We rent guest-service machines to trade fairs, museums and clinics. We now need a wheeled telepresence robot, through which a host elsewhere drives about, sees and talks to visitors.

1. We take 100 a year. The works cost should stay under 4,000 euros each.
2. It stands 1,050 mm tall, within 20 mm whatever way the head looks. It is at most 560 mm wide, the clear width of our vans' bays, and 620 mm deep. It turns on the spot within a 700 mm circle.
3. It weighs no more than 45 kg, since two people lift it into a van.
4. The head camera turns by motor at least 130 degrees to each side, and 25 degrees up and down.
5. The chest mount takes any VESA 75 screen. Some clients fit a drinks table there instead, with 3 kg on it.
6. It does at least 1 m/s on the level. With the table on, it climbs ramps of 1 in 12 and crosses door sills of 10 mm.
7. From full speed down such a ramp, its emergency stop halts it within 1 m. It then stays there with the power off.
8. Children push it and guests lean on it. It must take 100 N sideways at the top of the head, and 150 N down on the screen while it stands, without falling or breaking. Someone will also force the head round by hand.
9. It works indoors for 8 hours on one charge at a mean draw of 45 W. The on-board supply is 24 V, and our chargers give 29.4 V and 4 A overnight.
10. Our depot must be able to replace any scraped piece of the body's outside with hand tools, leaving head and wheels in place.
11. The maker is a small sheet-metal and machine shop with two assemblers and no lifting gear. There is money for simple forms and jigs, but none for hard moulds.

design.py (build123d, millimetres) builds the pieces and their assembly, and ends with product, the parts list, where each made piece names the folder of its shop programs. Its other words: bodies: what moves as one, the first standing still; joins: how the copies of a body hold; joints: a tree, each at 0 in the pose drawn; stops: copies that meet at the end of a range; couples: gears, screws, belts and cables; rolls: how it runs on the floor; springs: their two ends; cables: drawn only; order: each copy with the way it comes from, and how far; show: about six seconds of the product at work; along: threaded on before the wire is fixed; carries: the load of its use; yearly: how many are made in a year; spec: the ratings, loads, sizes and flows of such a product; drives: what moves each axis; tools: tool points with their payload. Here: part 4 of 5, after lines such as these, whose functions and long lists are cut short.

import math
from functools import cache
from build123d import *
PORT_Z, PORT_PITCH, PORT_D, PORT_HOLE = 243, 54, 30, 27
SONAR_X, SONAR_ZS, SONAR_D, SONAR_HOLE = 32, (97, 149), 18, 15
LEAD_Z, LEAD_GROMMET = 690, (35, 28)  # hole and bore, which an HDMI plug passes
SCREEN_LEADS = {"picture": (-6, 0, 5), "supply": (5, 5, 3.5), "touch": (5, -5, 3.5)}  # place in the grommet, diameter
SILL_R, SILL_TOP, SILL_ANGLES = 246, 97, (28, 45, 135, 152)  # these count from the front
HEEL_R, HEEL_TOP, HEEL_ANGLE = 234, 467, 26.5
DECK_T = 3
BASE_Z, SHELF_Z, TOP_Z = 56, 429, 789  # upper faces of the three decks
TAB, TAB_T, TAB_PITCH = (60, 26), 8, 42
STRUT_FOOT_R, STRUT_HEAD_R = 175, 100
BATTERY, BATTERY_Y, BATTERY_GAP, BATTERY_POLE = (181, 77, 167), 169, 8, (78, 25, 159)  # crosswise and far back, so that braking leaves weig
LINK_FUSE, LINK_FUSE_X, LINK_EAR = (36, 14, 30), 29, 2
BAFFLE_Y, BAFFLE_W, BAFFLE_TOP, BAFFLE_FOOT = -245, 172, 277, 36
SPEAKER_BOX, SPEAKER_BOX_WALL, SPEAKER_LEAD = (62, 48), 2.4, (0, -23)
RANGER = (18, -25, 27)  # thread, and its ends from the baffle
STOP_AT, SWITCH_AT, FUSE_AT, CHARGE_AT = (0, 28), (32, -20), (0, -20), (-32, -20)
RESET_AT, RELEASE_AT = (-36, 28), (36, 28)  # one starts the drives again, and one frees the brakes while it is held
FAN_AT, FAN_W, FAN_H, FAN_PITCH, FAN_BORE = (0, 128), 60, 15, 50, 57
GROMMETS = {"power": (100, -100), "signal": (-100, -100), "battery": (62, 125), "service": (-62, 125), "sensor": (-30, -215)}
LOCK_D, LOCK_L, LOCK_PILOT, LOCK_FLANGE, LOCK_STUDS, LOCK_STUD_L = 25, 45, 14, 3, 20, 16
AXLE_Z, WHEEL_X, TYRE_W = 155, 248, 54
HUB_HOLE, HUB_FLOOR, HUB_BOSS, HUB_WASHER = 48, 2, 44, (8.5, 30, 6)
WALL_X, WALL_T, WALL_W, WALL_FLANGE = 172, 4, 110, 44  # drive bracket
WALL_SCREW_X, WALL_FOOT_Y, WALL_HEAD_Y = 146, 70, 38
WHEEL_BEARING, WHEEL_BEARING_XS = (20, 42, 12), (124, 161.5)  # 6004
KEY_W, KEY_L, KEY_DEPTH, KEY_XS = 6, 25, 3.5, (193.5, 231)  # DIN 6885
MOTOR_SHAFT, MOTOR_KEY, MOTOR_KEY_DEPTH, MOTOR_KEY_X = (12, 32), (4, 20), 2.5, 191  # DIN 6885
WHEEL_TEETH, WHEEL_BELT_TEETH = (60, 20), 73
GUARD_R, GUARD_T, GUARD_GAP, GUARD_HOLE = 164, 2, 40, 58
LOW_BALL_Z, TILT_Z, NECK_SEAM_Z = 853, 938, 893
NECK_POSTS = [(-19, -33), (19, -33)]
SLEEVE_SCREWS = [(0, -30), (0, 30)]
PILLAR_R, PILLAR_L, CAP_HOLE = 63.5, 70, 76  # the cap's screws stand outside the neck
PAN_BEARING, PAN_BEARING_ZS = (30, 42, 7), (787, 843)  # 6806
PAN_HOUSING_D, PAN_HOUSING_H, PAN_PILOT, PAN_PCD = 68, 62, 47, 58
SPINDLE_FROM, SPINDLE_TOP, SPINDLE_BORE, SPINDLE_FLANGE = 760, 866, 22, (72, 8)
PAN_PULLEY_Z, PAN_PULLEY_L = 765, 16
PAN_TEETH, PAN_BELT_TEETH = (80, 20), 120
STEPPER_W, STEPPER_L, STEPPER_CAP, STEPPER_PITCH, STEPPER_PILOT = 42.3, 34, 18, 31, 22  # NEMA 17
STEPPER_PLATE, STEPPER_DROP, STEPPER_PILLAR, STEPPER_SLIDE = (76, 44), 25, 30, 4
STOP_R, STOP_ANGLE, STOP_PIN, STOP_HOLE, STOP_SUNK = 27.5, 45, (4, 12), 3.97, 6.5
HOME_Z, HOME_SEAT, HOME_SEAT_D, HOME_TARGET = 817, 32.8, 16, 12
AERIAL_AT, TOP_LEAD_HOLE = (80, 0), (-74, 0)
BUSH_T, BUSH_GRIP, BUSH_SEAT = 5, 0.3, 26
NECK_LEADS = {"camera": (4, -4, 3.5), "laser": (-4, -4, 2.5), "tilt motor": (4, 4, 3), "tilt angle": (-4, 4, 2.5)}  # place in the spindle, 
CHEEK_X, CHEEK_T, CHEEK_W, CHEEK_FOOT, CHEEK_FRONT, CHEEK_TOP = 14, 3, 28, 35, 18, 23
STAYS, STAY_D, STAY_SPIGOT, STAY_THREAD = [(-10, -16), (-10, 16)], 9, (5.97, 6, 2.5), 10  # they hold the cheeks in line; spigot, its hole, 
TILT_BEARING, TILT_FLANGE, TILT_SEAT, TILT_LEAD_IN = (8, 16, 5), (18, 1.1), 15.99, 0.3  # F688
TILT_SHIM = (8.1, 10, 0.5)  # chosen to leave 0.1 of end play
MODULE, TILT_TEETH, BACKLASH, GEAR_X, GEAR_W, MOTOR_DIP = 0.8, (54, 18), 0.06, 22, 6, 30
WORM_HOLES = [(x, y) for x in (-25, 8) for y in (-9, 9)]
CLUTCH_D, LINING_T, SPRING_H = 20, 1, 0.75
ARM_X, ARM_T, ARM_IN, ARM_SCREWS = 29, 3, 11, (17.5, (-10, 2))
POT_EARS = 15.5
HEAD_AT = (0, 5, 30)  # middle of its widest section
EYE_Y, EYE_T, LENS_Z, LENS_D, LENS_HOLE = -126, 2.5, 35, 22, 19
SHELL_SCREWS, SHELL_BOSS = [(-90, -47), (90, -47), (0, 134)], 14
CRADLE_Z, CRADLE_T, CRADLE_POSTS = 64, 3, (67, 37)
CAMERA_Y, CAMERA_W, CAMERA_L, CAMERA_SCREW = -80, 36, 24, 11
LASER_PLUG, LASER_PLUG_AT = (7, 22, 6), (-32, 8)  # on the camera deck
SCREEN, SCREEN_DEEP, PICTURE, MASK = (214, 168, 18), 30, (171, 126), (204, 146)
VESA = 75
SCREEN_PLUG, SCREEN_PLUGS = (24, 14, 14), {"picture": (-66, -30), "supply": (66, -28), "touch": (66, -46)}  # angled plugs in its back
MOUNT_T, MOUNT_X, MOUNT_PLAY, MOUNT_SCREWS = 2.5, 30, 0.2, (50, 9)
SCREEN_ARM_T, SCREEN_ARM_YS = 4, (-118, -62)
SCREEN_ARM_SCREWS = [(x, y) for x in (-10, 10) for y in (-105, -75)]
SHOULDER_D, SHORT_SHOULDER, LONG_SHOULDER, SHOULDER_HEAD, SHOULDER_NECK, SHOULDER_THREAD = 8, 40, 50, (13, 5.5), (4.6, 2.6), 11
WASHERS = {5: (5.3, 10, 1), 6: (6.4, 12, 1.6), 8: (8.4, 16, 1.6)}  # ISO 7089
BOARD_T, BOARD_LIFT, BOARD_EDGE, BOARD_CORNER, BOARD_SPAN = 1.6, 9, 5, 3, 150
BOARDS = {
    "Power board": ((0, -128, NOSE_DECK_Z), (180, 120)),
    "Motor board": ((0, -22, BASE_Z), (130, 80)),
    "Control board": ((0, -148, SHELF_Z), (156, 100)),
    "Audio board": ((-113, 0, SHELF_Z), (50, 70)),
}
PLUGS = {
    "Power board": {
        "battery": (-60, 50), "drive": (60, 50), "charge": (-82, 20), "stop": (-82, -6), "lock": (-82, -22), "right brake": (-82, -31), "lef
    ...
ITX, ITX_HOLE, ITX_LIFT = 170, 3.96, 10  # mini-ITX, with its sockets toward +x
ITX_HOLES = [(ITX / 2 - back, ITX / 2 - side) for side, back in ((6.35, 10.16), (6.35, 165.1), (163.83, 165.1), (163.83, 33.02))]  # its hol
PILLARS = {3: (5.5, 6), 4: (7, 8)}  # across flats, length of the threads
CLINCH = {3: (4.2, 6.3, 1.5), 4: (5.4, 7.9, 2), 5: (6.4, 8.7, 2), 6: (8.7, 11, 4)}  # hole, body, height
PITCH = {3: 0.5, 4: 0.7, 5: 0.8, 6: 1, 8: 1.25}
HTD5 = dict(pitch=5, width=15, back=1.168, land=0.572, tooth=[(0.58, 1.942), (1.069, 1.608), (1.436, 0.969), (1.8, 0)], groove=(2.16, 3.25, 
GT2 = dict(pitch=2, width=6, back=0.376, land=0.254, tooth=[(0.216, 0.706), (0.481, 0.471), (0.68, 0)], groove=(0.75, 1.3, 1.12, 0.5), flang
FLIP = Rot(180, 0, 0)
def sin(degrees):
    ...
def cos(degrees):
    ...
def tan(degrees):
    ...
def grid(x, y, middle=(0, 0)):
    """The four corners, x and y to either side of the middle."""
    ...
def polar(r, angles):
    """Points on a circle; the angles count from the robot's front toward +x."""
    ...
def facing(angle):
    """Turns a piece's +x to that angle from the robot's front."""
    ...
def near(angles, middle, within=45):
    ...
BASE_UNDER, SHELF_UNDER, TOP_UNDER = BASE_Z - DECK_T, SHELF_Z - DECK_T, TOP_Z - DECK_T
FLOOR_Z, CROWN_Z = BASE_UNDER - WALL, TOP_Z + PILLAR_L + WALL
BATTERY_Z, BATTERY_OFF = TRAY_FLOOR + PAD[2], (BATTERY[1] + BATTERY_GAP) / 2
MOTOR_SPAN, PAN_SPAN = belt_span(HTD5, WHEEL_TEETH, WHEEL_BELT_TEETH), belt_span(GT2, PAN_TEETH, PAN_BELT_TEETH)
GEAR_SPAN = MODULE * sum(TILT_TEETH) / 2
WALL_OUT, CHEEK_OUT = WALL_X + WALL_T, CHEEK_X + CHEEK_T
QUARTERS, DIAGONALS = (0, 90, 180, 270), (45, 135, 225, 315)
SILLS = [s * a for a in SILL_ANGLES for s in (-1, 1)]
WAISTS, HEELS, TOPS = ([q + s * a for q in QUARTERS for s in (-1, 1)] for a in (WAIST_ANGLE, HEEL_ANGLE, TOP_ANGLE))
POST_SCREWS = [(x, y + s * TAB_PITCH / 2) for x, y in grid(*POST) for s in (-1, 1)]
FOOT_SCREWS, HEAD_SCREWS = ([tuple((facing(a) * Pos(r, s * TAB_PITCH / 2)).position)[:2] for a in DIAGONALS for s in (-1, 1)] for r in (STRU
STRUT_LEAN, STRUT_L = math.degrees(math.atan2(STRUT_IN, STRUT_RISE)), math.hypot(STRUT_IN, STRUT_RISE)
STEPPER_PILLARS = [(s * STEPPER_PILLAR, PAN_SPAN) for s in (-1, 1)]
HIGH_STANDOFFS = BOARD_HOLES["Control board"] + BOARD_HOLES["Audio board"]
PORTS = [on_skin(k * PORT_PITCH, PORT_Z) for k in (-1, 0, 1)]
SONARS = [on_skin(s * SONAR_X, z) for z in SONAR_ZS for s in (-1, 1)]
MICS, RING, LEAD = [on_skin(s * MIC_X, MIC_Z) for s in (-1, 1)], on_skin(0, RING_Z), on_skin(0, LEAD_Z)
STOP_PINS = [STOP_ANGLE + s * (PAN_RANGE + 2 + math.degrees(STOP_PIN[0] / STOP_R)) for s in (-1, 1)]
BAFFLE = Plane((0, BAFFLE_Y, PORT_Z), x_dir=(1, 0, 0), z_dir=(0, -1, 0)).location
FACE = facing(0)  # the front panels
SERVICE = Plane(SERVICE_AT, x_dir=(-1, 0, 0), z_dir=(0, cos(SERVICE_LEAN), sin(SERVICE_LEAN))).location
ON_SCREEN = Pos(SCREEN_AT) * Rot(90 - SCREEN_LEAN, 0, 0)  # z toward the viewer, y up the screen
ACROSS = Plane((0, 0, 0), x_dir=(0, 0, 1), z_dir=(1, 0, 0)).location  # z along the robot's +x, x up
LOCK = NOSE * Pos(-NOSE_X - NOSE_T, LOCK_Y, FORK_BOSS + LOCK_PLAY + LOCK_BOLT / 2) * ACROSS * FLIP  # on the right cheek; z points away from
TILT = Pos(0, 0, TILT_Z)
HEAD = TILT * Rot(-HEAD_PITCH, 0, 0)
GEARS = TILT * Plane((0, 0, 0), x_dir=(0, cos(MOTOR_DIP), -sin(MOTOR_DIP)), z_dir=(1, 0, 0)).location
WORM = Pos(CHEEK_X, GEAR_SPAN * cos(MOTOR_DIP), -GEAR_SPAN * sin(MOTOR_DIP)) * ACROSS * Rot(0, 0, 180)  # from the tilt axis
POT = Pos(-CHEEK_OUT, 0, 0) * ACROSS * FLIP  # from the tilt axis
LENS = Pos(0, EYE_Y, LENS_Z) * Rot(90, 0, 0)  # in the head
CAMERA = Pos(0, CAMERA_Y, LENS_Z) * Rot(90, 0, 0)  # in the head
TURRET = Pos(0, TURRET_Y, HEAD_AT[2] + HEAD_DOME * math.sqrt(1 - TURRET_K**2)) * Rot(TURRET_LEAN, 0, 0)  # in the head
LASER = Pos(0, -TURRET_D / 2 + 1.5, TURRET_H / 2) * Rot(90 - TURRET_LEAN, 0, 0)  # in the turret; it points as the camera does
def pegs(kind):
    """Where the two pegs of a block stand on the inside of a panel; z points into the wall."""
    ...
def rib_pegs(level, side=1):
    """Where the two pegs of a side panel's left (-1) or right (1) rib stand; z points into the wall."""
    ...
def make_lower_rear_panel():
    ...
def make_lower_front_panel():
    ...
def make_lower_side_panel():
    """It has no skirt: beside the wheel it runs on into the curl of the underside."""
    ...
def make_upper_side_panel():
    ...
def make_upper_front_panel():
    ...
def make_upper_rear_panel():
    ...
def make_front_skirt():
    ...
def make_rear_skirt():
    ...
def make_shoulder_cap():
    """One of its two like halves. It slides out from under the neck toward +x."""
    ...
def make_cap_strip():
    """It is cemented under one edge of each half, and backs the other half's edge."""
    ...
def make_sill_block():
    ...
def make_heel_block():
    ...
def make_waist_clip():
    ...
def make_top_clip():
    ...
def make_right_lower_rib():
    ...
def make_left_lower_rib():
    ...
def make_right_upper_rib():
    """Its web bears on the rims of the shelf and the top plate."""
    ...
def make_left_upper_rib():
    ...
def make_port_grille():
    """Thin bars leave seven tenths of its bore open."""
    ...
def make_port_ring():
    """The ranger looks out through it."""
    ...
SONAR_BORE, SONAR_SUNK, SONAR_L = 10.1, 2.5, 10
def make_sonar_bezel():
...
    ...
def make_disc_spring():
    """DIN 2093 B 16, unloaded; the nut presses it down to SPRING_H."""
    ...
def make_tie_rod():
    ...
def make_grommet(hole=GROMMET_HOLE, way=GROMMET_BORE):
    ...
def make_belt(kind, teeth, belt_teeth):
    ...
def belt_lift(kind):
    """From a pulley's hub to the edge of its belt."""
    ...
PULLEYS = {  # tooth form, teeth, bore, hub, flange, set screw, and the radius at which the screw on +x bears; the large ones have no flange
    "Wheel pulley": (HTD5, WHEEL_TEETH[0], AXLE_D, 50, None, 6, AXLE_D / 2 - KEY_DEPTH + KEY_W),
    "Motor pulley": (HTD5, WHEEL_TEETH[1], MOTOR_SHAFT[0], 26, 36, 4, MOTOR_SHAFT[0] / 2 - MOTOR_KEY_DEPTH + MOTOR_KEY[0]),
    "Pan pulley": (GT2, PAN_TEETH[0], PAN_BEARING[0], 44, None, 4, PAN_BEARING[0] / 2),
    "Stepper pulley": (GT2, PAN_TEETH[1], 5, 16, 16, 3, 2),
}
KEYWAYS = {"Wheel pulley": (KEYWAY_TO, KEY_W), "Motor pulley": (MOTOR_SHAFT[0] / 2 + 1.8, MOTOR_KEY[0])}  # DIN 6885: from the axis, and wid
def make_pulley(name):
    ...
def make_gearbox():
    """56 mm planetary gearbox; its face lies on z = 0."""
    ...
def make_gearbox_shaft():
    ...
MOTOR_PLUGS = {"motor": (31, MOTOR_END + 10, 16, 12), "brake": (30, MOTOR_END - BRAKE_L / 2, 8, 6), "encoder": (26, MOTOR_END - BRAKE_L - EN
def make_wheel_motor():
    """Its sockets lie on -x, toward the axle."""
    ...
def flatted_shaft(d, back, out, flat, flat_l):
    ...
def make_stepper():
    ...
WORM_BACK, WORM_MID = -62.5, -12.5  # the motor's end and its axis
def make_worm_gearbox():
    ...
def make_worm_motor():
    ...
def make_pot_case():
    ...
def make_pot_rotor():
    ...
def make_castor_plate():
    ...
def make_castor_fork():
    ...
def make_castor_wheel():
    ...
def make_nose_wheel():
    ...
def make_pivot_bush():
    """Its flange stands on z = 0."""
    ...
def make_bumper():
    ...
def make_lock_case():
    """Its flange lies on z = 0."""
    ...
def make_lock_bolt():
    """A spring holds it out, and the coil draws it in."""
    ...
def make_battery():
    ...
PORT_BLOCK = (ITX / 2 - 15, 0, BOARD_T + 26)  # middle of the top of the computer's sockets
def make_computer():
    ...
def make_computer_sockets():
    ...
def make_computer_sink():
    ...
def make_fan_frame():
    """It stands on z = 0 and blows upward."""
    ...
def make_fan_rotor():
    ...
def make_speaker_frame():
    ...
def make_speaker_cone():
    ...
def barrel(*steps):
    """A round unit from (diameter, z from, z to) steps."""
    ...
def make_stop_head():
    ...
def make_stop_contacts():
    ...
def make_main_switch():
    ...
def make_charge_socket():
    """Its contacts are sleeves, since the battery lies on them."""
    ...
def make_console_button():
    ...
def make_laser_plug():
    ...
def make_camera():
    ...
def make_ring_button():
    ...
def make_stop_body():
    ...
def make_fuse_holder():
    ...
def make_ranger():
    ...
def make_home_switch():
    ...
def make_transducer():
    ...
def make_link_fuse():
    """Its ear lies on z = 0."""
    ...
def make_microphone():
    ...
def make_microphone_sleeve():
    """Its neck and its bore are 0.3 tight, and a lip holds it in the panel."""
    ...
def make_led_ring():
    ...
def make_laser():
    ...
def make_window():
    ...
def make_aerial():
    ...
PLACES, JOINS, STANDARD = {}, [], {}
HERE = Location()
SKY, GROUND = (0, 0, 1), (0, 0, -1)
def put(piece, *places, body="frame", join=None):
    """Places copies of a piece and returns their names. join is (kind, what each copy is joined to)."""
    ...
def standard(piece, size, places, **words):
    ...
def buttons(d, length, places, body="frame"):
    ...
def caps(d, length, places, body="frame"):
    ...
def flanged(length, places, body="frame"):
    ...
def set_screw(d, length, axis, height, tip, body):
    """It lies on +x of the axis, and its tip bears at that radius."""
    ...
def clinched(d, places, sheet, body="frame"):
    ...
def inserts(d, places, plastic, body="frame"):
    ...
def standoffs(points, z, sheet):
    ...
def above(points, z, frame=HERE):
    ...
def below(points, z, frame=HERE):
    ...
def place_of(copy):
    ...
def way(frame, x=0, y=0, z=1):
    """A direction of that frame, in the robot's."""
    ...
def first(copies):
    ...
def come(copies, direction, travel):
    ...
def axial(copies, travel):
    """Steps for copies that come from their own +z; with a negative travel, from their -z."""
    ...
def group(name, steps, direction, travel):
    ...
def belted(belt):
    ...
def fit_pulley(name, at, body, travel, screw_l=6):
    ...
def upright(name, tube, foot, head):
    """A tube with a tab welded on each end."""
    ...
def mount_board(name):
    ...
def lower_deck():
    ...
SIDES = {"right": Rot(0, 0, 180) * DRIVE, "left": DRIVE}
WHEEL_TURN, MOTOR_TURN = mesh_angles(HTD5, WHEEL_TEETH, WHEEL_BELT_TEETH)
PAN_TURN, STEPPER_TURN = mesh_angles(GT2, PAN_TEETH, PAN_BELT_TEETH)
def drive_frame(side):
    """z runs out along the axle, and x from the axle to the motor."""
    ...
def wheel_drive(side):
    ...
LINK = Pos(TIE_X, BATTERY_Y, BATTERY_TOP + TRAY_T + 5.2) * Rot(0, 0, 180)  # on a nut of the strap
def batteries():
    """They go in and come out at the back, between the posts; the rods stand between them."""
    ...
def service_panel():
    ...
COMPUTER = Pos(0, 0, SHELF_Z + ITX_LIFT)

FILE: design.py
def middle_deck():
    shelf, fan, fan_screws = put("Shelf", HERE), Pos(*FAN_AT, SHELF_Z), grid(FAN_PITCH / 2, FAN_PITCH / 2, FAN_AT)
    steps = first(shelf) + axial(standoffs(HIGH_STANDOFFS, SHELF_UNDER, shelf), -15) + axial(clinched(4, below(fan_screws, SHELF_UNDER), shelf), 10)
    steps += axial(put("Grommet", *above(GROMMETS.values(), SHELF_Z)), 15)
    steps += axial(put("Fan frame", fan) + put("Fan rotor", fan), 20) + axial(caps(4, 20, above(fan_screws, SHELF_Z + FAN_H)), 30)
    steps += axial(clinched(3, below(ITX_HOLES, SHELF_UNDER), shelf), 10) + axial(put("Computer pillar", *above(ITX_HOLES, SHELF_Z)), 15)
    computer = put("Computer", COMPUTER)
    sink = put("Computer sink", COMPUTER, join=("glue", computer))  # it comes on the board, with paste and push pins
    steps += axial(computer + sink + put("Computer sockets", COMPUTER, join=("solder", computer)), 30)
    steps += axial(buttons(3, 6, above(ITX_HOLES, BOARD_T, COMPUTER)), 40)
    steps += mount_board("Control board") + mount_board("Audio board") + service_panel()
    for k, a in enumerate(DIAGONALS, 1):
        foot = facing(a) * Pos(STRUT_FOOT_R, 0, SHELF_Z)
        steps += upright(f"strut {k}", put("Strut", foot * Pos(0, 0, TAB_T) * Rot(0, -STRUT_LEAN, 0)), foot, facing(a) * Pos(STRUT_HEAD_R, 0, TOP_UNDER - TAB_T))
    steps += axial(buttons(5, 10, below(FOOT_SCREWS, SHELF_UNDER)), 15)
    return group("middle deck", steps, SKY, 40) + axial(buttons(5, 10, above(POST_SCREWS, SHELF_Z)) + buttons(6, 12, above(grid(WALL_SCREW_X, WALL_HEAD_Y), SHELF_Z)), 20)


PAN_BELT, STEPPER = Rot(0, 0, 90), Pos(0, PAN_SPAN, TOP_UNDER - STEPPER_DROP - DECK_T)
HOME_SWITCH = HOME * Pos(0, 0, PAN_BEARING[0] / 2 + 1)


def top_deck():
    housing, spindle = put("Pan housing", HERE), put("Pan spindle", HERE, body="neck")
    unit = first(housing) + axial(put("Stop pin", *above(polar(STOP_R, STOP_PINS), PAN_HOUSING_TOP - STOP_SUNK), join=("press", housing)), 15)
    unit += come(put("Snap ring", Pos(0, 0, PAN_GROOVES[0])), GROUND, 20) + come(put("Snap ring", Pos(0, 0, PAN_BEARING_ZS[1] - SNAP_RING[0])), SKY, 20)
    lower, upper = (Pos(0, 0, z) for z in PAN_BEARING_ZS)
    unit += come(put("Pan bearing outer", lower, join=("glue", housing)) + put("Pan bearing inner", lower, body="neck", join=("glue", spindle)), GROUND, 20)
    rings = put("Pan bearing outer", upper) + put("Pan bearing inner", upper, body="neck", join=("glue", spindle))
    pin = put("Stop pin", *above(polar(STOP_R, [STOP_ANGLE]), SPINDLE_TOP - STOP_PIN[1]), body="neck", join=("press", spindle))
    unit += group("spindle", first(spindle) + axial(pin, 15) + come(rings, GROUND, 100), SKY, 110)
    unit += axial(put("Home switch", HOME_SWITCH), 25) + axial(put("Panel nut M8", HOME * Pos(0, 0, HOME_SEAT)), 20)

    plate = put("Top plate", HERE)
    steps = first(plate) + axial(clinched(4, below(polar(PILLAR_R, DIAGONALS), TOP_UNDER) + above(STEPPER_PILLARS, TOP_Z), plate), 10)
    steps += axial(put("Grommet", Pos(*TOP_LEAD_HOLE, TOP_Z)), 15) + group("pan unit", unit, SKY, 40) + axial(caps(4, 10, below(polar(PAN_PCD / 2, DIAGONALS), TOP_UNDER)), 30)
    hub = PAN_BELT * Pos(0, 0, PAN_PULLEY_Z) * Rot(0, 0, PAN_TURN)
    spun = PAN_BELT * Pos(PAN_SPAN, 0, PAN_PULLEY_Z) * Rot(0, 0, STEPPER_TURN)
    motor = put("Stepper", STEPPER * PAN_BELT) + put("Stepper shaft", STEPPER * PAN_BELT * Rot(0, 0, STEPPER_TURN), body="pan motor")
    unit = first(put("Stepper plate", STEPPER)) + come(motor, GROUND, 30) + axial(buttons(3, 6, above(grid(STEPPER_PITCH / 2, STEPPER_PITCH / 2), DECK_T, STEPPER)), 15)
    steps += axial(put("Stepper pillar", *below(STEPPER_PILLARS, TOP_UNDER)), 15) + group("stepper", unit + fit_pulley("Stepper pulley", spun, "pan motor", 30), GROUND, 30)
    steps += axial(buttons(4, 10, below(STEPPER_PILLARS, STEPPER.position.Z)), 15)
    steps += belted(put("Pan belt", PAN_BELT * Pos(0, 0, PAN_PULLEY_Z + belt_lift(GT2))))
    steps += come(put("Pan spacer", Pos(0, 0, PAN_PULLEY_Z + PAN_PULLEY_L), body="neck"), GROUND, 35) + fit_pulley("Pan pulley", hub, "neck", -30)
    steps += come(put("Circlip 30", Pos(0, 0, PAN_PULLEY_Z - CIRCLIP_30[0]), body="neck"), GROUND, 10)
    steps += axial(put("Cap pillar", *above(polar(PILLAR_R, DIAGONALS), TOP_Z)), 90)
    steps += axial(put("Aerial", Pos(*AERIAL_AT, TOP_Z)), 20) + axial(put("Aerial nut", *below([AERIAL_AT], TOP_UNDER)), 15)
    for name, screws in (("Right screen arm", SCREEN_ARM_SCREWS[:2]), ("Left screen arm", SCREEN_ARM_SCREWS[2:])):
        arm = put(name, HERE)
        steps += group(name.lower(), first(arm) + axial(clinched(5, below(screws, TOP_UNDER - SCREEN_ARM_T), arm), 10), GROUND, 20)
    steps += axial(buttons(5, 10, above(SCREEN_ARM_SCREWS, TOP_Z)), 15)
    steps = group("top deck", steps, SKY, 100) + axial(buttons(5, 10, above(HEAD_SCREWS, TOP_Z)), 15)
    for angle in (90, 270):  # the halves slide in from the sides
        half = put("Shoulder cap", facing(angle))
        unit = first(half) + come(put("Cap strip", facing(angle), join=("glue", half)), GROUND, 20)
        steps += group(f"cap {angle}", unit, way(facing(angle), 1, 0, 0), 150)
    return steps + axial(buttons(4, 8, above(polar(PILLAR_R, DIAGONALS), CROWN_Z)), 15)


def glued(piece, kind, angles, panel):
    """Blocks and clips are cemented to the inside of their panel, with their pegs in its dimples."""
    copies = put(piece, *[facing(a) for a in angles], join=("glue", panel))
    return copies, [step for copy in copies for step in come([copy], way(place_of(copy) * pegs(kind)[0], z=-1), 20)]


def hung(panel, blocks, seat, clips, deck):
    """A panel stands on blocks that are screwed from below, and its upper edge snaps onto the next deck."""
    feet, steps = glued(*blocks, panel)
    for foot in feet:
        steps += axial(inserts(4, [place_of(foot) * seat * FLIP], [foot]), 10)
    forks, lay_forks = glued(*clips, panel)
    JOINS.extend([fork, deck, "snap"] for fork in forks)
    return first(panel) + steps + lay_forks


def ribs(level, angle, panel):
    """The seam ribs of a side panel are cemented in like its blocks."""
    steps = []
    for name, side in (("Left", -1), ("Right", 1)):
        inward = sum((Vector(way(facing(angle) * at, z=-1)) for at in rib_pegs(level, side)), Vector()).normalized()
        place = facing(angle) if level == "lower" else facing(angle + side * 45) * Rot(0, -90, 0)
        steps += come(put(f"{name} {level} rib", place, join=("glue", panel)), [round(v, 5) for v in inward], 15)
    return steps


PANELS = {90: "side", 270: "side", 0: "front", 180: "rear"}  # in the order of fitting: front and rear lie on the sides' ribs


def lower_panel(angle):
    panel, sills = put(f"Lower {PANELS[angle]} panel", facing(angle)), near(SILLS, angle, 45 if angle % 180 else 30)
    steps = hung(panel, ("Sill block", "sill", sills), Pos(SILL_R, 0, BASE_Z), ("Waist clip", "waist", near(WAISTS, angle)), "Shelf-1")
    if PANELS[angle] == "side":
        steps += ribs("lower", angle, panel)
    if angle == 0:
        ports = put("Port grille", *[FACE * at for at in PORTS[::2]], join=("glue", panel)) + put("Port ring", FACE * PORTS[1], join=("glue", panel))
        bezels = put("Sonar bezel", *[FACE * at for at in SONARS], join=("glue", panel))
        steps += axial(ports + bezels, 15) + axial(put("Transducer", *[FACE * at * Pos(0, 0, -SONAR_SUNK) for at in SONARS], join=("glue", bezels)), -15)
    return group(f"lower panel {angle}", steps, way(facing(angle), 1, 0, 0), 120)


def upper_panel(angle):
    panel = put(f"Upper {PANELS[angle]} panel", facing(angle))
    steps = hung(panel, ("Heel block", "heel", near(HEELS, angle)), Pos(HEEL_R, 0, SHELF_Z), ("Top clip", "top", near(TOPS, angle)), "Top plate-1")
    if PANELS[angle] == "side":
        steps += ribs("upper", angle, panel)
    if angle == 0:
        at = FACE * RING
        bezel = put("Ring bezel", at, join=("glue", panel))
        lens = put("Ring lens", at, join=("glue", bezel))
        steps += axial(bezel, 15) + axial(lens, 20) + axial(put("Ring button", at * Pos(0, 0, RING_LENS_FLOOR)), 40)
        steps += axial(put("Panel nut M16", at * Pos(0, 0, RING_LENS_BACK) * FLIP), 30) + axial(put("LED ring", at * Pos(0, 0, RING_LENS_BACK) * FLIP, join=("glue", lens)), 30)
        sleeves = put("Microphone sleeve", *[FACE * at for at in MICS], join=("press", panel))
        steps += axial(sleeves, -10) + axial(put("Microphone", *[FACE * at * Pos(0, 0, -1) for at in MICS], join=("press", sleeves)), -10)
        steps += axial(put("Screen grommet", FACE * LEAD, join=("snap", panel)), 15)
    return group(f"upper panel {angle}", steps, way(facing(angle), 1, 0, 0), 120)


def shell():
    """The panels go on last, so that the body can be opened with head, cap and wheels in place."""
    steps = [step for angle in PANELS for step in upper_panel(angle)] + axial(flanged(10, below(polar(HEEL_R, HEELS), SHELF_UNDER)), 15)
    steps += [step for angle in PANELS for step in lower_panel(angle)]
    return steps + come(put("Front skirt", HERE), GROUND, 80) + come(put("Rear skirt", HERE), (0, 1, 0), 130) + axial(flanged(12, below(polar(SILL_R, SILLS), FLOOR_Z)), 15)


SHAFT, PINION = HEAD * ACROSS, GEARS * Pos(GEAR_SPAN, 0) * Rot(0, 0, 180 / TILT_TEETH[1])
LEFT, RIGHT = (1, 0, 0), (-1, 0, 0)


def neck():
    """The head's leads are drawn up through the spindle first, and their grip is closed round them."""
    steps = axial(put("Neck cord grip", Pos(0, 0, spindle_inside()[2][1]), body="neck", join=("press", ["Pan spindle-1"])), 15)
    sleeve = put("Neck sleeve", Pos(0, 0, SPINDLE_TOP), body="neck")
    steps += group("sleeve", first(sleeve) + axial(inserts(3, above(NECK_POSTS, NECK_SEAM_Z), sleeve, "neck"), 10), SKY, 20)
    steps += axial(caps(4, 10, above(SLEEVE_SCREWS, SPINDLE_TOP + 3), "neck"), 40)

    yoke = first(put("Yoke stay", *[TILT * Pos(0, *p) * ACROSS for p in STAYS], body="neck"))
    for name, side, direction in (("Motor cheek", 1, LEFT), ("Sensor cheek", -1, RIGHT)):
        outward = Rot(0, 90 * side, 0)
        cheek, seat = put(name, TILT, body="neck"), TILT * outward * Pos(0, 0, BEARING_OUT - TILT_BEARING[2])
        unit = first(cheek) + axial(put("Tilt bearing outer", seat, body="neck", join=("press", cheek)) + put("Tilt bearing inner", seat, body="head"), 10)
        if side == 1:
            motor = put("Worm gearbox", TILT * WORM, body="neck") + put("Worm motor", TILT * WORM, body="neck") + put("Worm shaft", PINION * Pos(0, 0, CHEEK_X), body="tilt motor")
            unit += come(motor, RIGHT, 20) + axial(buttons(3, 6, above(WORM_HOLES, CHEEK_T, TILT * WORM), "neck"), 15)
            unit += axial(put("Tilt pinion", PINION * Pos(0, 0, GEAR_X), body="tilt motor"), 20)
            unit += axial(set_screw(3, 3, PINION, GEAR_X + PINION_SCREW - PINION_HUB_L, 2.5, "tilt motor"), 6)
        yoke += group(name.lower(), unit, direction, 40) + axial(flanged(STAY_THREAD, [TILT * Pos(side * CHEEK_OUT, *p) * outward for p in STAYS], "neck"), 15)
    steps += group("yoke", yoke, SKY, 50) + axial(caps(4, 10, above(YOKE_SCREWS, SPINDLE_TOP + CHEEK_T), "neck"), 30)

    on_shaft = lambda x: SHAFT * Pos(0, 0, x)
    steps += axial(put("Tilt shaft", SHAFT, body="head"), 70) + come(put("Tilt shim", on_shaft(-SHIM_OUT), body="head"), RIGHT, 30)
    steps += come(put("Circlip 8", on_shaft(-SHIM_OUT - CIRCLIP_8[0]), body="head"), RIGHT, 30)
    steps += come(put("Potentiometer case", TILT * POT, body="neck") + put("Potentiometer rotor", HEAD * POT, body="head"), RIGHT, 30)
    steps += axial(buttons(3, 6, above([(-POT_EARS, 0), (POT_EARS, 0)], 2.5, TILT * POT), "neck"), 15)
    steps += axial(put("Clutch lining", on_shaft(COLLAR_X), body="head"), 30) + axial(put("Tilt wheel", GEARS * Pos(0, 0, GEAR_X), body="head"), 30)  # it slips at 1.8 N m when the head is forced
    steps += axial(put("Clutch lining", on_shaft(GEAR_X + GEAR_W), body="head"), 30)
    for name, side, direction in (("Drive arm", 1, LEFT), ("Idle arm", -1, RIGHT)):
        arm = put(name, HEAD, body="head")
        nuts = clinched(3, below([(side * ARM_SCREWS[0], y) for y in ARM_SCREWS[1]], CRADLE_Z - ARM_T, HEAD), arm, "head")
        steps += group(name.lower(), first(arm) + axial(nuts, 8), direction, 30)
    seat = ARM_X + ARM_T + WASHERS[8][2]
    steps += axial(standard("Washer M8", "ISO7089 M8", [on_shaft(ARM_X + ARM_T)], body="head"), 20) + axial(put("Disc spring", on_shaft(seat), body="head"), 20)
    for k in range(2):  # the second nut locks the clutch's setting
        steps += axial(standard("Thin nut M8", "ISO4035 M8", [on_shaft(seat + SPRING_H + 4 * k)], body="head"), 15)
    steps += axial(standard("Lock nut M5", "ISO7040 M5", [on_shaft(-ARM_X - ARM_T) * FLIP], body="head"), 15)
    return steps + axial(put("Neck ball", TILT, body="neck"), 130) + axial(buttons(3, 8, above(NECK_POSTS, NECK_SEAM_Z + 4), "neck"), 30)


def head():
    mine, crown = dict(body="head"), way(HEAD)
    bottom, posts = put("Head bottom", HEAD, **mine), grid(*CRADLE_POSTS)
    frame = put("Head frame", HEAD, join=("glue", bottom), **mine)
    eye = put("Eye plate", HEAD, join=("glue", frame), **mine)
    bezel = put("Lens bezel", HEAD * LENS, join=("glue", eye), **mine)
    chin = first(bottom) + come(frame, crown, 30) + axial(inserts(3, above(posts, CRADLE_Z, HEAD), frame, "head"), 10) + come(eye, way(HEAD * LENS), 10) + axial(bezel, 15)
    chin += axial(put("Window", HEAD * LENS * Pos(0, 0, -WINDOW_T), join=("glue", bezel), **mine), 10)
    plate = put("Camera deck", HEAD, **mine)
    deck = first(plate) + axial(put("Camera", HEAD * CAMERA, **mine), 10) + axial(put("Laser plug", HEAD * Pos(*LASER_PLUG_AT, CRADLE_Z + CRADLE_T), join=("glue", plate), **mine), 10)
    deck += axial(buttons(3, 8, below([(-CAMERA_SCREW, 0), (CAMERA_SCREW, 0)], -CRADLE_T, HEAD * CAMERA), "head"), 15)
    chin += group("camera", deck, crown, 70) + axial(buttons(3, 8, above(posts, CRADLE_Z + CRADLE_T, HEAD), "head"), 15)
    steps = group("chin", chin, crown, 110) + axial(buttons(3, 8, above(DECK_SCREWS, CRADLE_Z + CRADLE_T, HEAD), "head"), 15)

    top = put("Head top", HEAD, **mine)
    turret = put("Laser turret", HEAD * TURRET, join=("glue", top), **mine)
    band = put("Dome ring", HEAD, join=("glue", top), **mine)
    dome_steps = first(top) + axial(band, -30) + axial(inserts(3, below(SHELL_SCREWS, HEAD_AT[2], HEAD), band, "head"), 10) + axial(turret, 15)
    dome_steps += axial(put("Laser", HEAD * TURRET * LASER, join=("glue", turret), **mine), 15)
    return steps + group("dome", dome_steps, crown, 70) + axial(buttons(3, 20, below(SHELL_SCREWS, HEAD_AT[2] - SHELL_BOSS, HEAD), "head"), 70)


def screen():
    monitor = [copy for part in ("case", "frame", "mask", "glass") for copy in put(f"Screen {part}", ON_SCREEN)]
    steps = first(monitor) + axial(put("Screen plate", ON_SCREEN), -10) + axial(buttons(4, 8, below(grid(VESA / 2, VESA / 2), -SCREEN_DEEP - MOUNT_T, ON_SCREEN)), 15)
    ears = [ON_SCREEN * Rot(0, 0, turn) * Pos(MOUNT_X + MOUNT_PLAY + MOUNT_T, s * MOUNT_SCREWS[1], -MOUNT_SCREWS[0]) * ACROSS for turn in (0, 180) for s in (-1, 1)]
    grip = put("Screen cord grip", FACE * LEAD * Pos(0, 0, -BUSH_T), join=("press", ["Screen grommet-1"]))  # from outside, once the leads are drawn through
    return axial(grip, 15) + group("screen", steps, way(ON_SCREEN), 40) + axial(buttons(4, 8, ears), 15)


def wheel(side):
    at, body = drive_frame(side) * Rot(0, 0, WHEEL_TURN) * Pos(0, 0, WHEEL_X), f"{side} wheel"
    disc = put("Wheel disc", at, body=body)
    steps = group(body, first(disc) + come(put("Tyre", at, body=body, join=("press", disc)), way(at, z=-1), 60), way(at), 70)
    return steps + axial(put("Hub washer", at * Pos(0, 0, HUB_FLOOR), body=body), 30) + axial(buttons(8, 25, [at * Pos(0, 0, HUB_FLOOR + HUB_WASHER[2])], body), 45)


ORDER = lower_deck() + wheel_drive("right") + wheel_drive("left") + middle_deck() + top_deck() + neck() + head() + wheel("right") + wheel("left") + batteries() + shell() + screen()


# ---------------------------------------------------------------- cables


def cable(d, colour, *corners):
    """A cable through corners, rounded to four diameters. A corner is a point of the frame, or (body, point)."""
    bodies, points = zip(*[c if isinstance(c, tuple) and len(c) == 2 else ("frame", c) for c in corners])
    points = [Vector(p) for p in points]
    runs = [b - a for a, b in zip(points, points[1:])]
    through = [(bodies[0], points[0], runs[0])]
    for body, point, before, after in zip(bodies[1:], points[1:], runs, runs[1:]):
        reach = min(max(4 * d * tan(before.get_angle(after) / 2), d), 0.49 * before.length, 0.49 * after.length)
        through += [(body, point - before.normalized() * reach, before), (body, point + after.normalized() * reach, after)]
    through.append((bodies[-1], points[-1], runs[-1]))
    return {"d": d, "finish": f"{colour} rubber", "through": [[body, [round(v, 2) for v in p], [round(v, 4) for v in run.normalized()]] for body, p, run in through]}


def twin(d, *corners):
    """A red and a black wire side by side."""
    beside = lambda c, shift: (c[0], Vector(c[1]) + shift) if isinstance(c, tuple) and len(c) == 2 else Vector(c) + shift
    return [cable(d, colour, *[beside(c, Vector(1, 0.4, 0.6) * (side * 0.6 * d)) for c in corners]) for colour, side in (("red", 1), ("black", -1))]


def lead(at, length):
    """Two corners: a terminal, and a point that far along its z."""
    return [at.position, (at * Pos(0, 0, length)).position]


def plug(board, name, rise, shift=0):
    (x, y, deck), (u, v) = BOARDS[f"{board} board"][0], PLUGS[f"{board} board"][name]
    return lead(Pos(x + u + shift, y + v, deck + BOARD_LIFT + BOARD_T), rise)


def passing(grommet, angle, under, over, r=4.4):
    """Up through a grommet, at that angle round its middle."""
    x, y = GROMMETS[grommet]
    return [(x + r * cos(angle), y + r * sin(angle), z) for z in (SHELF_UNDER - under, SHELF_Z + over)]


def pole(block, way, rise):
    """The outer (1) or inner (-1) terminal of the front (-1) or rear (1) battery."""
    return lead(Pos(BATTERY_POLE[0], BATTERY_Y + block * (BATTERY_OFF + way * BATTERY_POLE[1]), BATTERY_Z + BATTERY_POLE[2]), rise)


def behind(frame, x, y, z, length):
    return lead(frame * Pos(x, y, z) * FLIP, length)


def port(y, rise):
    return lead(COMPUTER * Pos(PORT_BLOCK[0], y, PORT_BLOCK[2]), rise)


def supply_cables():
    return [
        *[cable(4, "red", *pole(s, -1, 75 + 20 * k), *lead(LINK * Pos(LINK_FUSE_X + 10 * s, 0, LINK_FUSE[2]), 30 + 20 * k)[::-1]) for k, s in enumerate((-1, 1))],  # the link between the blocks
        cable(4, "red", *pole(1, 1, 95), *passing("battery", 90, 50, 45, 4), *behind(SERVICE, *FUSE_AT, -38, 35)[::-1]),
        cable(4, "red", *behind(SERVICE, FUSE_AT[0] + 4, FUSE_AT[1], -38, 26), *behind(SERVICE, SWITCH_AT[0], SWITCH_AT[1] + 3.5, -25, 39)[::-1]),
        cable(4, "red", *behind(SERVICE, SWITCH_AT[0], SWITCH_AT[1] - 3.5, -25, 65), *passing("service", 0, 50, 38, 4.5)[::-1], *plug("Power", "battery", 196, 3)[::-1]),
        cable(4, "black", *pole(-1, 1, 50), *plug("Power", "battery", 176, -3)[::-1]),
        cable(5, "black", *behind(SERVICE, *CHARGE_AT, -14, 80), *passing("battery", 270, 32, 37, 3.5)[::-1], *plug("Power", "charge", 206)[::-1]),
        cable(3, "red", *behind(SERVICE, SWITCH_AT[0] + 2, SWITCH_AT[1] + 3.5, -25, 55), *passing("service", 90, 40, 44, 4.5)[::-1], *plug("Power", "charge", 221, 2)[::-1]),  # back to the switch's battery side
        cable(5, "yellow", *behind(SERVICE, *STOP_AT, -47, 45), *passing("service", 200, 36, 70, 4)[::-1], *plug("Power", "stop", 236)[::-1]),
        *[cable(3, "yellow", *behind(SERVICE, *at, -20, 45), *behind(SERVICE, at[0] / 4, at[1], -47, 18)[::-1]) for at in (RESET_AT, RELEASE_AT)],  # cores of that cable
        cable(6, "red", *plug("Power", "drive", 45), *plug("Motor", "supply", 60)[::-1]),
        cable(5, "red", *plug("Power", "control", 40), *passing("power", 180, 120, 55), *plug("Control", "power", 45)[::-1]),
        cable(5, "red", *plug("Power", "computer", 45), *passing("power", 108, 150, 66), *port(-55, 45)[::-1]),
        cable(3, "red", *plug("Power", "audio", 55), *passing("power", 252, 130, 62), *plug("Audio", "supply", 90)[::-1]),
        *twin(1.5, *plug("Power", "fan", 40), *passing("power", 36, 160, 18), (104, -40, 447), (104, 90, 447), (55, 102, 442), *lead(Pos(FAN_AT[0] + FAN_W / 2, FAN_AT[1] - 18, SHELF_Z + 11) * ACROSS, 12)[::-1]),
        cable(3.5, "black", *plug("Power", "screen", 35), *passing("power", 324, 170, 32), (60, -125, 540), *to_screen("supply")),
    ]


def to_screen(name):
    hole, (x, y) = FACE * LEAD * Pos(SCREEN_LEADS[name][:2]), SCREEN_PLUGS[name]
    end = ON_SCREEN * Pos(x - math.copysign(SCREEN_PLUG[0] / 2, x), y, -SCREEN_DEEP - SCREEN_PLUG[2] / 2 - 2)
    return [(hole * Pos(0, 0, -45)).position, (hole * Pos(0, 0, 34)).position, end.position]


def drive_cables():
    cables = [cable(5, "grey", *plug("Motor", "control", 90), *passing("signal", 200, 130, 50, 4), *plug("Control", "motors", 40)[::-1])]
    tag, socket = plug("Power", "lock", 30), lead(LOCK * Pos(0, 0, LOCK_L + 6), 35)
    cables.append(cable(3, "red", *tag, (socket[1].X, tag[1].Y, tag[1].Z), *socket[::-1]))
    for side, angle, rise in zip(SIDES, (80, 320), (52, 64)):
        motor = drive_frame(side) * Pos(MOTOR_SPAN, 0, WALL_X)
        socket = lambda name, length: lead(motor * Pos(-MOTOR_PLUGS[name][0], 0, MOTOR_PLUGS[name][1]) * Rot(0, -90, 0), length)
        cables.append(cable(5.5, "black", *plug("Motor", f"{side} motor", 45), (math.copysign(40, motor.position.X), -52, 120), *socket("motor", 100)[::-1]))
        cables.append(cable(3, "red", *plug("Power", f"{side} brake", rise - 15), *socket("brake", 100)[::-1]))
        cables.append(cable(4, "grey", *socket("encoder", 60), *passing("signal", angle, 40, rise + 10, 4), *plug("Control", f"{side} encoder", rise)[::-1]))
    return cables


def sensor_cables():
    cables = [
        cable(4, "black", *port(-40, 60), *plug("Control", "computer", 85)[::-1]),
        cable(4, "black", *port(10, 50), *plug("Audio", "computer", 75)[::-1]),
        cable(5, "black", *port(-25, 110), *to_screen("picture")),
        cable(3.5, "black", *port(-8, 125), *to_screen("touch")),
        cable(2.5, "black", *port(40, 200), *lead(Pos(*AERIAL_AT, TOP_Z - 9) * FLIP, 50)[::-1]),
        cable(3, "grey", *behind(BAFFLE, 0, 0, RANGER[1], 35), *passing("sensor", 0, 50, 50, 0), *plug("Control", "ranger", 40)[::-1]),
        cable(2.5, "grey", *behind(FACE * RING, 0, 0, RING_LENS_FLOOR - 26, 25), *plug("Control", "button", 60)[::-1]),
        *twin(1.5, *behind(FACE * RING, 16, 0, RING_LENS_BACK - 3.2, 40), *plug("Control", "ring", 60)[::-1]),
    ]
    for k, at in enumerate(SONARS):
        back = (FACE * at * Pos(0, 0, -SONAR_SUNK - 16)).position
        x, ahead, over = math.copysign(SONAR_X, back.X), BAFFLE_Y + 40 - 4 * k, BAFFLE_Y + 58 + 5 * k  # they rise ahead of the nose deck, and cross over the power board
        cables.append(cable(2, "grey", back, (x, BAFFLE_Y + 10, back.Z), (x, ahead, back.Z), (x, ahead, 188 + 3 * k), (x, over, 196 + 3 * k), (x / 2 - 30, over, 310), *passing("sensor", 60 * k + 150, 60, 30 + 4 * k, 5), *plug("Control", f"sonar {k + 1}", 22 + 4 * k)[::-1]))
    for side, s, angle, mic in (("right", -1, 90, MICS[0]), ("left", 1, 30, MICS[1])):
        tag = behind(BAFFLE * Pos(s * PORT_PITCH, 0), *SPEAKER_LEAD, -14, 65)
        cables.append(cable(2.5, "red", *tag, (s * PORT_PITCH, BAFFLE_Y + 79, 300), *passing("sensor", angle, 70, 68 + 4 * s, 5), *plug("Audio", f"{side} speaker", 60 + 4 * s)[::-1]))
        cables += twin(1.2, *behind(FACE * mic, 0, 0, -5.5, 30), (s * 45, -125, 660), *plug("Audio", f"{side} microphone", 130)[::-1])
    return cables


def neck_cables():
    on_neck, on_head = lambda *p: ("neck", (TILT * Pos(*p)).position), lambda *p: ("head", (HEAD * Pos(*p)).position)

    def spindle(name):
        """A free length hangs under the cord grip, and takes the twist."""
        x, y, _ = NECK_LEADS[name]
        return [(x, y, SPINDLE_FROM - 130), ("neck", (x, y, FLANGE_UNDER - 10)), ("neck", (x, y, SPINDLE_TOP + 14))]

    deck, (x, y), half = CRADLE_Z + CRADLE_T, LASER_PLUG_AT, LASER_PLUG[1] / 2
    motor, laser = TILT * WORM * Pos(WORM_BACK - 3, -11.5, WORM_MID), HEAD * TURRET * Pos(0, 1.5, 0)
    stepper = lambda z: lead(STEPPER * PAN_BELT * Pos(STEPPER_W / 2 + 5, 0, z) * ACROSS, 32)[::-1]
    loop = [on_head(x, y - half, deck + 3), on_head(x, -34, deck + 3), on_head(30, -34, deck + 5), on_head(36, 30, deck + 5), on_head(16, 30, deck + 9), on_head(14, -50, deck + 9)]  # the dome lifts off on it
    return [
        cable(4, "grey", *plug("Control", "pan motor", 130), (50, 125, 660), *stepper(5 - STEPPER_L)),
        cable(4, "grey", *plug("Control", "pan encoder", 140), (40, 125, 640), *stepper(-STEPPER_L - STEPPER_CAP / 2)),
        cable(3, "grey", *plug("Control", "home", 130), (*TOP_LEAD_HOLE, TOP_Z - 90), (*TOP_LEAD_HOLE, HOME_Z), (HOME_SWITCH * Pos(0, 0, 30)).position),
        cable(3.5, "black", *port(25, 90), *spindle("camera"), on_neck(1, -21, -27), on_neck(1, -21, 18), on_head(3, -22, 45), on_head(3, -22, deck + 13), on_head(44, -56, deck + 8), on_head(48, CAMERA_Y - CAMERA_L / 2, LENS_Z), on_head(CAMERA_W / 2 + 3, CAMERA_Y - CAMERA_L / 2, LENS_Z)),
        *twin(1, *plug("Control", "laser", 120), *spindle("laser"), on_neck(-5, -19, -27), on_neck(-5, -19, 18), on_head(-4, -16, 45), on_head(-4, -16, deck + 10), on_head(-10, 34, deck + 8), on_head(x, 34, deck + 3), on_head(x, y + half, deck + 3)),
        *twin(1, *loop, ("head", (laser * Pos(0, 0, -13)).position), ("head", laser.position)),
        cable(3, "red", *plug("Control", "tilt motor", 110), *spindle("tilt motor"), on_neck(7, -19, -27), on_neck(7, -19, 22), on_neck(1.5, -6, motor.position.Z - TILT_Z), ("neck", motor.position)),
        cable(2.5, "grey", *plug("Control", "tilt angle", 110), *spindle("tilt angle"), on_neck(-6, 26, -46), on_neck(-23.5, 34, -28), on_neck(-23.5, 34, 0), ("neck", (TILT * POT * Pos(0, 17.5, 6.5)).position)),
    ]


CABLES = supply_cables() + drive_cables() + sensor_cables() + neck_cables()


# ---------------------------------------------------------------- assembly


def copies(piece, shape):
    return [at * shape for at in PLACES[piece]]


if __name__ == "__main__":
    assembly = Compound(children=[
        *copies("Base plate", make_base_plate()),  # Base plate
        *copies("Standoff", ring(3, CLINCH[3][0], STANDOFF_L)),  # Standoff
        *copies("Clinch nut M6", make_clinch_nut(6)),  # Clinch nut M6
        *copies("Nose deck", make_nose_deck()),  # Nose deck
        *copies("Bumper post", make_bumper_post()),  # Bumper post
        *copies("Bumper", make_bumper()),  # Bumper
        *copies("Right nose cheek", make_right_nose_cheek()),  # Right nose cheek
        *copies("Left nose cheek", make_left_nose_cheek()),  # Left nose cheek
        *copies("Lock stud", barrel((4, 0, LOCK_STUD_L))),  # Lock stud
        *copies("Nose arm", make_nose_arm()),  # Nose arm

        *copies("Pivot bush", make_pivot_bush()),  # Pivot bush
        *copies("Nose wheel", make_nose_wheel()),  # Nose wheel
        *copies("Shoulder screw 8x40", make_shoulder_screw(SHORT_SHOULDER)),  # Shoulder screw 8x40
        *copies("Shoulder screw 8x50", make_shoulder_screw(LONG_SHOULDER)),  # Shoulder screw 8x50
        *copies("Washer M6", ring(*WASHERS[6])),  # Washer M6
        *copies("Nose spring", make_nose_spring()),  # Nose spring
        *copies("Lock case", make_lock_case()),  # Lock case
        *copies("Lock bolt", make_lock_bolt()),  # Lock bolt
        *copies("Lock nut M4", make_lock_nut(4, 7, 3.2, 1.8)),  # Lock nut M4
        *copies("Right tail bracket", make_right_tail_bracket()),  # Right tail bracket
        *copies("Left tail bracket", make_left_tail_bracket()),  # Left tail bracket
        *copies("Tail roller", make_tail_roller()),  # Tail roller
        *copies("Button screw M5x16", make_button_screw(5, 16)),  # Button screw M5x16
        *copies("Castor bridge", make_castor_bridge()),  # Castor bridge
        *copies("Castor plate", make_castor_plate()),  # Castor plate
        *copies("Castor fork", make_castor_fork()),  # Castor fork
        *copies("Castor wheel", make_castor_wheel()),  # Castor wheel
        *copies("Clinch nut M5", make_clinch_nut(5)),  # Clinch nut M5
        *copies("Battery tray", make_battery_tray()),  # Battery tray
        *copies("Button screw M5x10", make_button_screw(5, 10)),  # Button screw M5x10
        *copies("Button screw M8x16", make_button_screw(8, 16)),  # Button screw M8x16
        *copies("Nut M8", make_nut(8, 13, 6.8)),  # Nut M8
        *copies("Battery pad", make_battery_pad()),  # Battery pad
        *copies("Battery buffer", make_battery_buffer()),  # Battery buffer
        *copies("Tie rod", make_tie_rod()),  # Tie rod
        *copies("Nut M6", make_nut(6, 10, 5.2)),  # Nut M6
        *copies("Post", make_post()),  # Post
        *copies("End tab", make_end_tab()),  # End tab
        *copies("Baffle", make_baffle()),  # Baffle
        *copies("Clinch nut M3", make_clinch_nut(3)),  # Clinch nut M3
        *copies("Grommet", make_grommet()),  # Grommet
        *copies("Speaker frame", make_speaker_frame()),  # Speaker frame
        *copies("Speaker cone", make_speaker_cone()),  # Speaker cone
        *copies("Speaker box", make_speaker_box()),  # Speaker box
        *copies("Right duct", make_right_duct()),  # Right duct
        *copies("Left duct", make_left_duct()),  # Left duct
        *copies("Duct seal", make_duct_seal()),  # Duct seal
        *copies("Button screw M3x12", make_button_screw(3, 12)),  # Button screw M3x12
        *copies("Button screw M3x6", make_button_screw(3, 6)),  # Button screw M3x6
        *copies("Ranger", make_ranger()),  # Ranger
        *copies("Panel nut M18", make_nut(18, 24, 4)),  # Panel nut M18
        *copies("Power board", make_power_board()),  # Power board
        *copies("Motor board", make_motor_board()),  # Motor board
        *copies("Axle", make_axle()),  # Axle
        *copies("Wheel bearing inner", make_inner_ring(*WHEEL_BEARING)),  # Wheel bearing inner
        *copies("Wheel bearing outer", make_outer_ring(*WHEEL_BEARING)),  # Wheel bearing outer
        *copies("Circlip 20", make_circlip(CIRCLIP_20, 2.6, 4, 3.6)),  # Circlip 20
        *copies("Axle housing", make_axle_housing()),  # Axle housing
        *copies("Circlip 42", make_circlip(CIRCLIP_42, -4.1, 5.9, 7.1)),  # Circlip 42
        *copies("Jack screw", make_jack_screw()),  # Jack screw
        *copies("Drive bracket", make_drive_bracket()),  # Drive bracket
        *copies("Cap screw M5x12", make_cap_screw(5, 12)),  # Cap screw M5x12
        *copies("Gearbox", make_gearbox()),  # Gearbox
        *copies("Wheel motor", make_wheel_motor()),  # Wheel motor
        *copies("Gearbox shaft", make_gearbox_shaft()),  # Gearbox shaft
        *copies("Washer M5", ring(*WASHERS[5])),  # Washer M5
        *copies("Axle spacer", make_axle_spacer()),  # Axle spacer
        *copies("Key", make_key(KEY_W, KEY_L)),  # Key
        *copies("Motor key", make_key(*MOTOR_KEY)),  # Motor key
        *copies("Wheel pulley", make_pulley("Wheel pulley")),  # Wheel pulley
        *copies("Set screw M6x12", make_set_screw(6, 12)),  # Set screw M6x12
        *copies("Motor pulley", make_pulley("Motor pulley")),  # Motor pulley
        *copies("Wheel belt", make_belt(HTD5, WHEEL_TEETH, WHEEL_BELT_TEETH)),  # Wheel belt
        *copies("Guard pillar", make_pillar(GUARD_GAP)),  # Guard pillar
        *copies("Belt guard", make_belt_guard()),  # Belt guard
        *copies("Button screw M4x8", make_button_screw(4, 8)),  # Button screw M4x8
        *copies("Button screw M6x12", make_button_screw(6, 12)),  # Button screw M6x12
        *copies("Shelf", make_shelf()),  # Shelf
        *copies("Clinch nut M4", make_clinch_nut(4)),  # Clinch nut M4
        *copies("Fan frame", make_fan_frame()),  # Fan frame
        *copies("Fan rotor", make_fan_rotor()),  # Fan rotor
        *copies("Cap screw M4x20", make_cap_screw(4, 20)),  # Cap screw M4x20
        *copies("Computer pillar", make_pillar(ITX_LIFT, 3)),  # Computer pillar
        *copies("Computer", make_computer()),  # Computer
        *copies("Computer sink", make_computer_sink()),  # Computer sink
        *copies("Computer sockets", make_computer_sockets()),  # Computer sockets
        *copies("Control board", make_control_board()),  # Control board
        *copies("Audio board", make_audio_board()),  # Audio board
        *copies("Service plate", make_service_plate()),  # Service plate
        *copies("Stop body", make_stop_body()),  # Stop body
        *copies("Stop head", make_stop_head()),  # Stop head
        *copies("Stop nut", ring(22, 29, 6)),  # Stop nut
        *copies("Stop contacts", make_stop_contacts()),  # Stop contacts
        *copies("Main switch", make_main_switch()),  # Main switch
        *copies("Fuse holder", make_fuse_holder()),  # Fuse holder
        *copies("Fuse holder nut", make_nut(15, 19, 4)),  # Fuse holder nut
        *copies("Charge socket", make_charge_socket()),  # Charge socket
        *copies("Charge socket nut", make_nut(16, 18, 2)),  # Charge socket nut
        *copies("Console button", make_console_button()),  # Console button
        *copies("Console button nut", make_nut(12, 14, 3)),  # Console button nut
        *copies("Strut", make_strut()),  # Strut
        *copies("Pan housing", make_pan_housing()),  # Pan housing
        *copies("Pan spindle", make_pan_spindle()),  # Pan spindle
        *copies("Stop pin", make_pin(*STOP_PIN)),  # Stop pin
        *copies("Snap ring", make_snap_ring()),  # Snap ring
        *copies("Pan bearing outer", make_outer_ring(*PAN_BEARING)),  # Pan bearing outer
        *copies("Pan bearing inner", make_inner_ring(*PAN_BEARING)),  # Pan bearing inner
        *copies("Neck cord grip", make_neck_cord_grip()),  # Neck cord grip
        *copies("Home switch", make_home_switch()),  # Home switch
        *copies("Panel nut M8", make_nut(8, 13, 4)),  # Panel nut M8
        *copies("Top plate", make_top_plate()),  # Top plate
        *copies("Cap screw M4x10", make_cap_screw(4, 10)),  # Cap screw M4x10
        *copies("Pan spacer", make_pan_spacer()),  # Pan spacer
        *copies("Pan pulley", make_pulley("Pan pulley")),  # Pan pulley
        *copies("Set screw M4x6", make_set_screw(4, 6)),  # Set screw M4x6
        *copies("Circlip 30", make_circlip(CIRCLIP_30, 3.5, 5, 4.2)),  # Circlip 30
        *copies("Stepper", make_stepper()),  # Stepper
        *copies("Stepper shaft", flatted_shaft(5, 20, 24, 4.5, 18)),  # Stepper shaft
        *copies("Stepper plate", make_stepper_plate()),  # Stepper plate
        *copies("Stepper pillar", make_pillar(STEPPER_DROP)),  # Stepper pillar
        *copies("Stepper pulley", make_pulley("Stepper pulley")),  # Stepper pulley
        *copies("Set screw M3x6", make_set_screw(3, 6)),  # Set screw M3x6
        *copies("Button screw M4x10", make_button_screw(4, 10)),  # Button screw M4x10
        *copies("Pan belt", make_belt(GT2, PAN_TEETH, PAN_BELT_TEETH)),  # Pan belt
        *copies("Cap pillar", make_pillar(PILLAR_L)),  # Cap pillar
        *copies("Aerial", make_aerial()),  # Aerial
        *copies("Aerial nut", make_nut(6.35, 8, 2)),  # Aerial nut
        *copies("Right screen arm", make_right_screen_arm()),  # Right screen arm
        *copies("Left screen arm", make_left_screen_arm()),  # Left screen arm
        *copies("Shoulder cap", make_shoulder_cap()),  # Shoulder cap
        *copies("Cap strip", make_cap_strip()),  # Cap strip
        *copies("Neck sleeve", make_neck_sleeve()),  # Neck sleeve
        *copies("Insert M3", make_insert(3)),  # Insert M3
        *copies("Motor cheek", make_motor_cheek()),  # Motor cheek
        *copies("Tilt bearing outer", make_tilt_outer()),  # Tilt bearing outer
        *copies("Tilt bearing inner", make_tilt_inner()),  # Tilt bearing inner
        *copies("Worm gearbox", make_worm_gearbox()),  # Worm gearbox
        *copies("Worm motor", make_worm_motor()),  # Worm motor
        *copies("Worm shaft", flatted_shaft(6, 25, 14, 5.5, 11)),  # Worm shaft
        *copies("Tilt pinion", make_tilt_pinion()),  # Tilt pinion
        *copies("Set screw M3x3", make_set_screw(3, 3)),  # Set screw M3x3
        *copies("Sensor cheek", make_sensor_cheek()),  # Sensor cheek
        *copies("Yoke stay", make_yoke_stay()),  # Yoke stay
        *copies("Flange screw M4x10", make_flange_screw(10)),  # Flange screw M4x10
        *copies("Tilt shaft", make_tilt_shaft()),  # Tilt shaft
        *copies("Tilt shim", ring(*TILT_SHIM)),  # Tilt shim
        *copies("Circlip 8", make_circlip(CIRCLIP_8, 1.5, 3.2, 1.8)),  # Circlip 8
        *copies("Potentiometer case", make_pot_case()),  # Potentiometer case
        *copies("Potentiometer rotor", make_pot_rotor()),  # Potentiometer rotor
        *copies("Clutch lining", make_clutch_lining()),  # Clutch lining
        *copies("Tilt wheel", make_tilt_wheel()),  # Tilt wheel
        *copies("Drive arm", make_drive_arm()),  # Drive arm
        *copies("Idle arm", make_idle_arm()),  # Idle arm
        *copies("Washer M8", ring(*WASHERS[8])),  # Washer M8
        *copies("Disc spring", make_disc_spring()),  # Disc spring
        *copies("Thin nut M8", make_nut(8, 13, 4)),  # Thin nut M8
        *copies("Lock nut M5", make_lock_nut(5, 8, 4.7, 1.5)),  # Lock nut M5
        *copies("Neck ball", make_neck_ball()),  # Neck ball
        *copies("Button screw M3x8", make_button_screw(3, 8)),  # Button screw M3x8
        *copies("Head bottom", make_head_bottom()),  # Head bottom
        *copies("Head frame", make_head_frame()),  # Head frame
        *copies("Eye plate", make_eye_plate()),  # Eye plate
        *copies("Lens bezel", make_lens_bezel()),  # Lens bezel
        *copies("Window", make_window()),  # Window
        *copies("Camera deck", make_camera_deck()),  # Camera deck
        *copies("Camera", make_camera()),  # Camera
        *copies("Laser plug", make_laser_plug()),  # Laser plug
        *copies("Head top", make_head_top()),  # Head top
        *copies("Laser turret", make_laser_turret()),  # Laser turret
        *copies("Dome ring", make_dome_ring()),  # Dome ring
        *copies("Laser", make_laser()),  # Laser
        *copies("Button screw M3x20", make_button_screw(3, 20)),  # Button screw M3x20
        *copies("Wheel disc", make_wheel_disc()),  # Wheel disc
        *copies("Tyre", make_tyre()),  # Tyre
        *copies("Hub washer", make_hub_washer()),  # Hub washer
        *copies("Button screw M8x25", make_button_screw(8, 25)),  # Button screw M8x25
        *copies("Battery", make_battery()),  # Battery
        *copies("Battery strap", make_battery_strap()),  # Battery strap
        *copies("Link fuse", make_link_fuse()),  # Link fuse
        *copies("Lock nut M6", make_lock_nut(6, 10, 5.2, 1.8)),  # Lock nut M6
        *copies("Upper front panel", make_upper_front_panel()),  # Upper front panel
        *copies("Heel block", make_heel_block()),  # Heel block
        *copies("Insert M4", make_insert(4)),  # Insert M4
        *copies("Top clip", make_top_clip()),  # Top clip
        *copies("Ring bezel", make_ring_bezel()),  # Ring bezel
        *copies("Ring lens", make_ring_lens()),  # Ring lens
        *copies("Ring button", make_ring_button()),  # Ring button
        *copies("Panel nut M16", make_nut(16, 19, 2.5)),  # Panel nut M16
        *copies("LED ring", make_led_ring()),  # LED ring
        *copies("Microphone sleeve", make_microphone_sleeve()),  # Microphone sleeve
        *copies("Microphone", make_microphone()),  # Microphone
        *copies("Screen grommet", make_grommet(*LEAD_GROMMET)),  # Screen grommet
        *copies("Screen cord grip", make_screen_cord_grip()),  # Screen cord grip
        *copies("Upper side panel", make_upper_side_panel()),  # Upper side panel
        *copies("Left upper rib", make_left_upper_rib()),  # Left upper rib
        *copies("Right upper rib", make_right_upper_rib()),  # Right upper rib
        *copies("Upper rear panel", make_upper_rear_panel()),  # Upper rear panel
        *copies("Lower front panel", make_lower_front_panel()),  # Lower front panel
        *copies("Sill block", make_sill_block()),  # Sill block
        *copies("Waist clip", make_waist_clip()),  # Waist clip
        *copies("Port grille", make_port_grille()),  # Port grille
        *copies("Port ring", make_port_ring()),  # Port ring
        *copies("Sonar bezel", make_sonar_bezel()),  # Sonar bezel
        *copies("Transducer", make_transducer()),  # Transducer
        *copies("Lower side panel", make_lower_side_panel()),  # Lower side panel
        *copies("Left lower rib", make_left_lower_rib()),  # Left lower rib
        *copies("Right lower rib", make_right_lower_rib()),  # Right lower rib
        *copies("Lower rear panel", make_lower_rear_panel()),  # Lower rear panel
        *copies("Front skirt", make_front_skirt()),  # Front skirt
        *copies("Rear skirt", make_rear_skirt()),  # Rear skirt
        *copies("Flange screw M4x12", make_flange_screw(12)),  # Flange screw M4x12
        *copies("Screen case", make_screen_case()),  # Screen case
        *copies("Screen frame", make_screen_frame()),  # Screen frame
        *copies("Screen mask", make_screen_mask()),  # Screen mask
        *copies("Screen glass", make_screen_glass()),  # Screen glass
        *copies("Screen plate", make_screen_plate()),  # Screen plate
    ])


def made(material, finish, *names):
    return {name: {"folder": name.lower().replace(" ", "_"), "material": material, "finish": finish} for name in names}


def bought(name, material, finish, grams, threads=(), **words):
    return {"bought": name, "material": material, "finish": finish, "grams": grams, **({"threads": list(threads)} if threads else {}), **words}


def female(d, z0, z1, at=(0, 0), pitch=None):
    return {"male": False, "d": d, "pitch": pitch or PITCH[d], "from": [*at, z0], "to": [*at, z1]}


def male(d, z0, z1, pitch=None):
    return {**female(d, z0, z1, pitch=pitch), "male": True}


def pulley(name, form, grams):
    kind, teeth, bore, hub, flange, screw, _ = PULLEYS[name]
    thread = {**female(screw, 0, 0), "from": [KEYWAYS[name][0] if name in KEYWAYS else bore / 2, 0, kind["hub"] / 2], "to": [hub / 2, 0, kind["hub"] / 2]}
    keyway = f" with keyway {KEYWAYS[name][1]}" if name in KEYWAYS else ""
    return bought(f"timing pulley {form}, {teeth} teeth, {kind['width']} mm belt, bore {bore}{keyway}, {'two' if flange else 'no'} flanges", "aluminium 6061", "aluminium", grams, [thread])


def pillar(length, grams, d=4):
    flats, thread = PILLARS[d]
    return bought(f"brass pillar M{d} x {length}, male and female, {flats} across flats", "brass", "brass", grams, [male(d, 0, -thread), female(d, length, length - thread)])


def panel_nut(d, flats, height, grams):
    return bought(f"thin panel nut M{d}x1, hexagon {flats}, {height} thick, brass", "brass", "nickel", grams, [female(d, 0, height, pitch=1)])
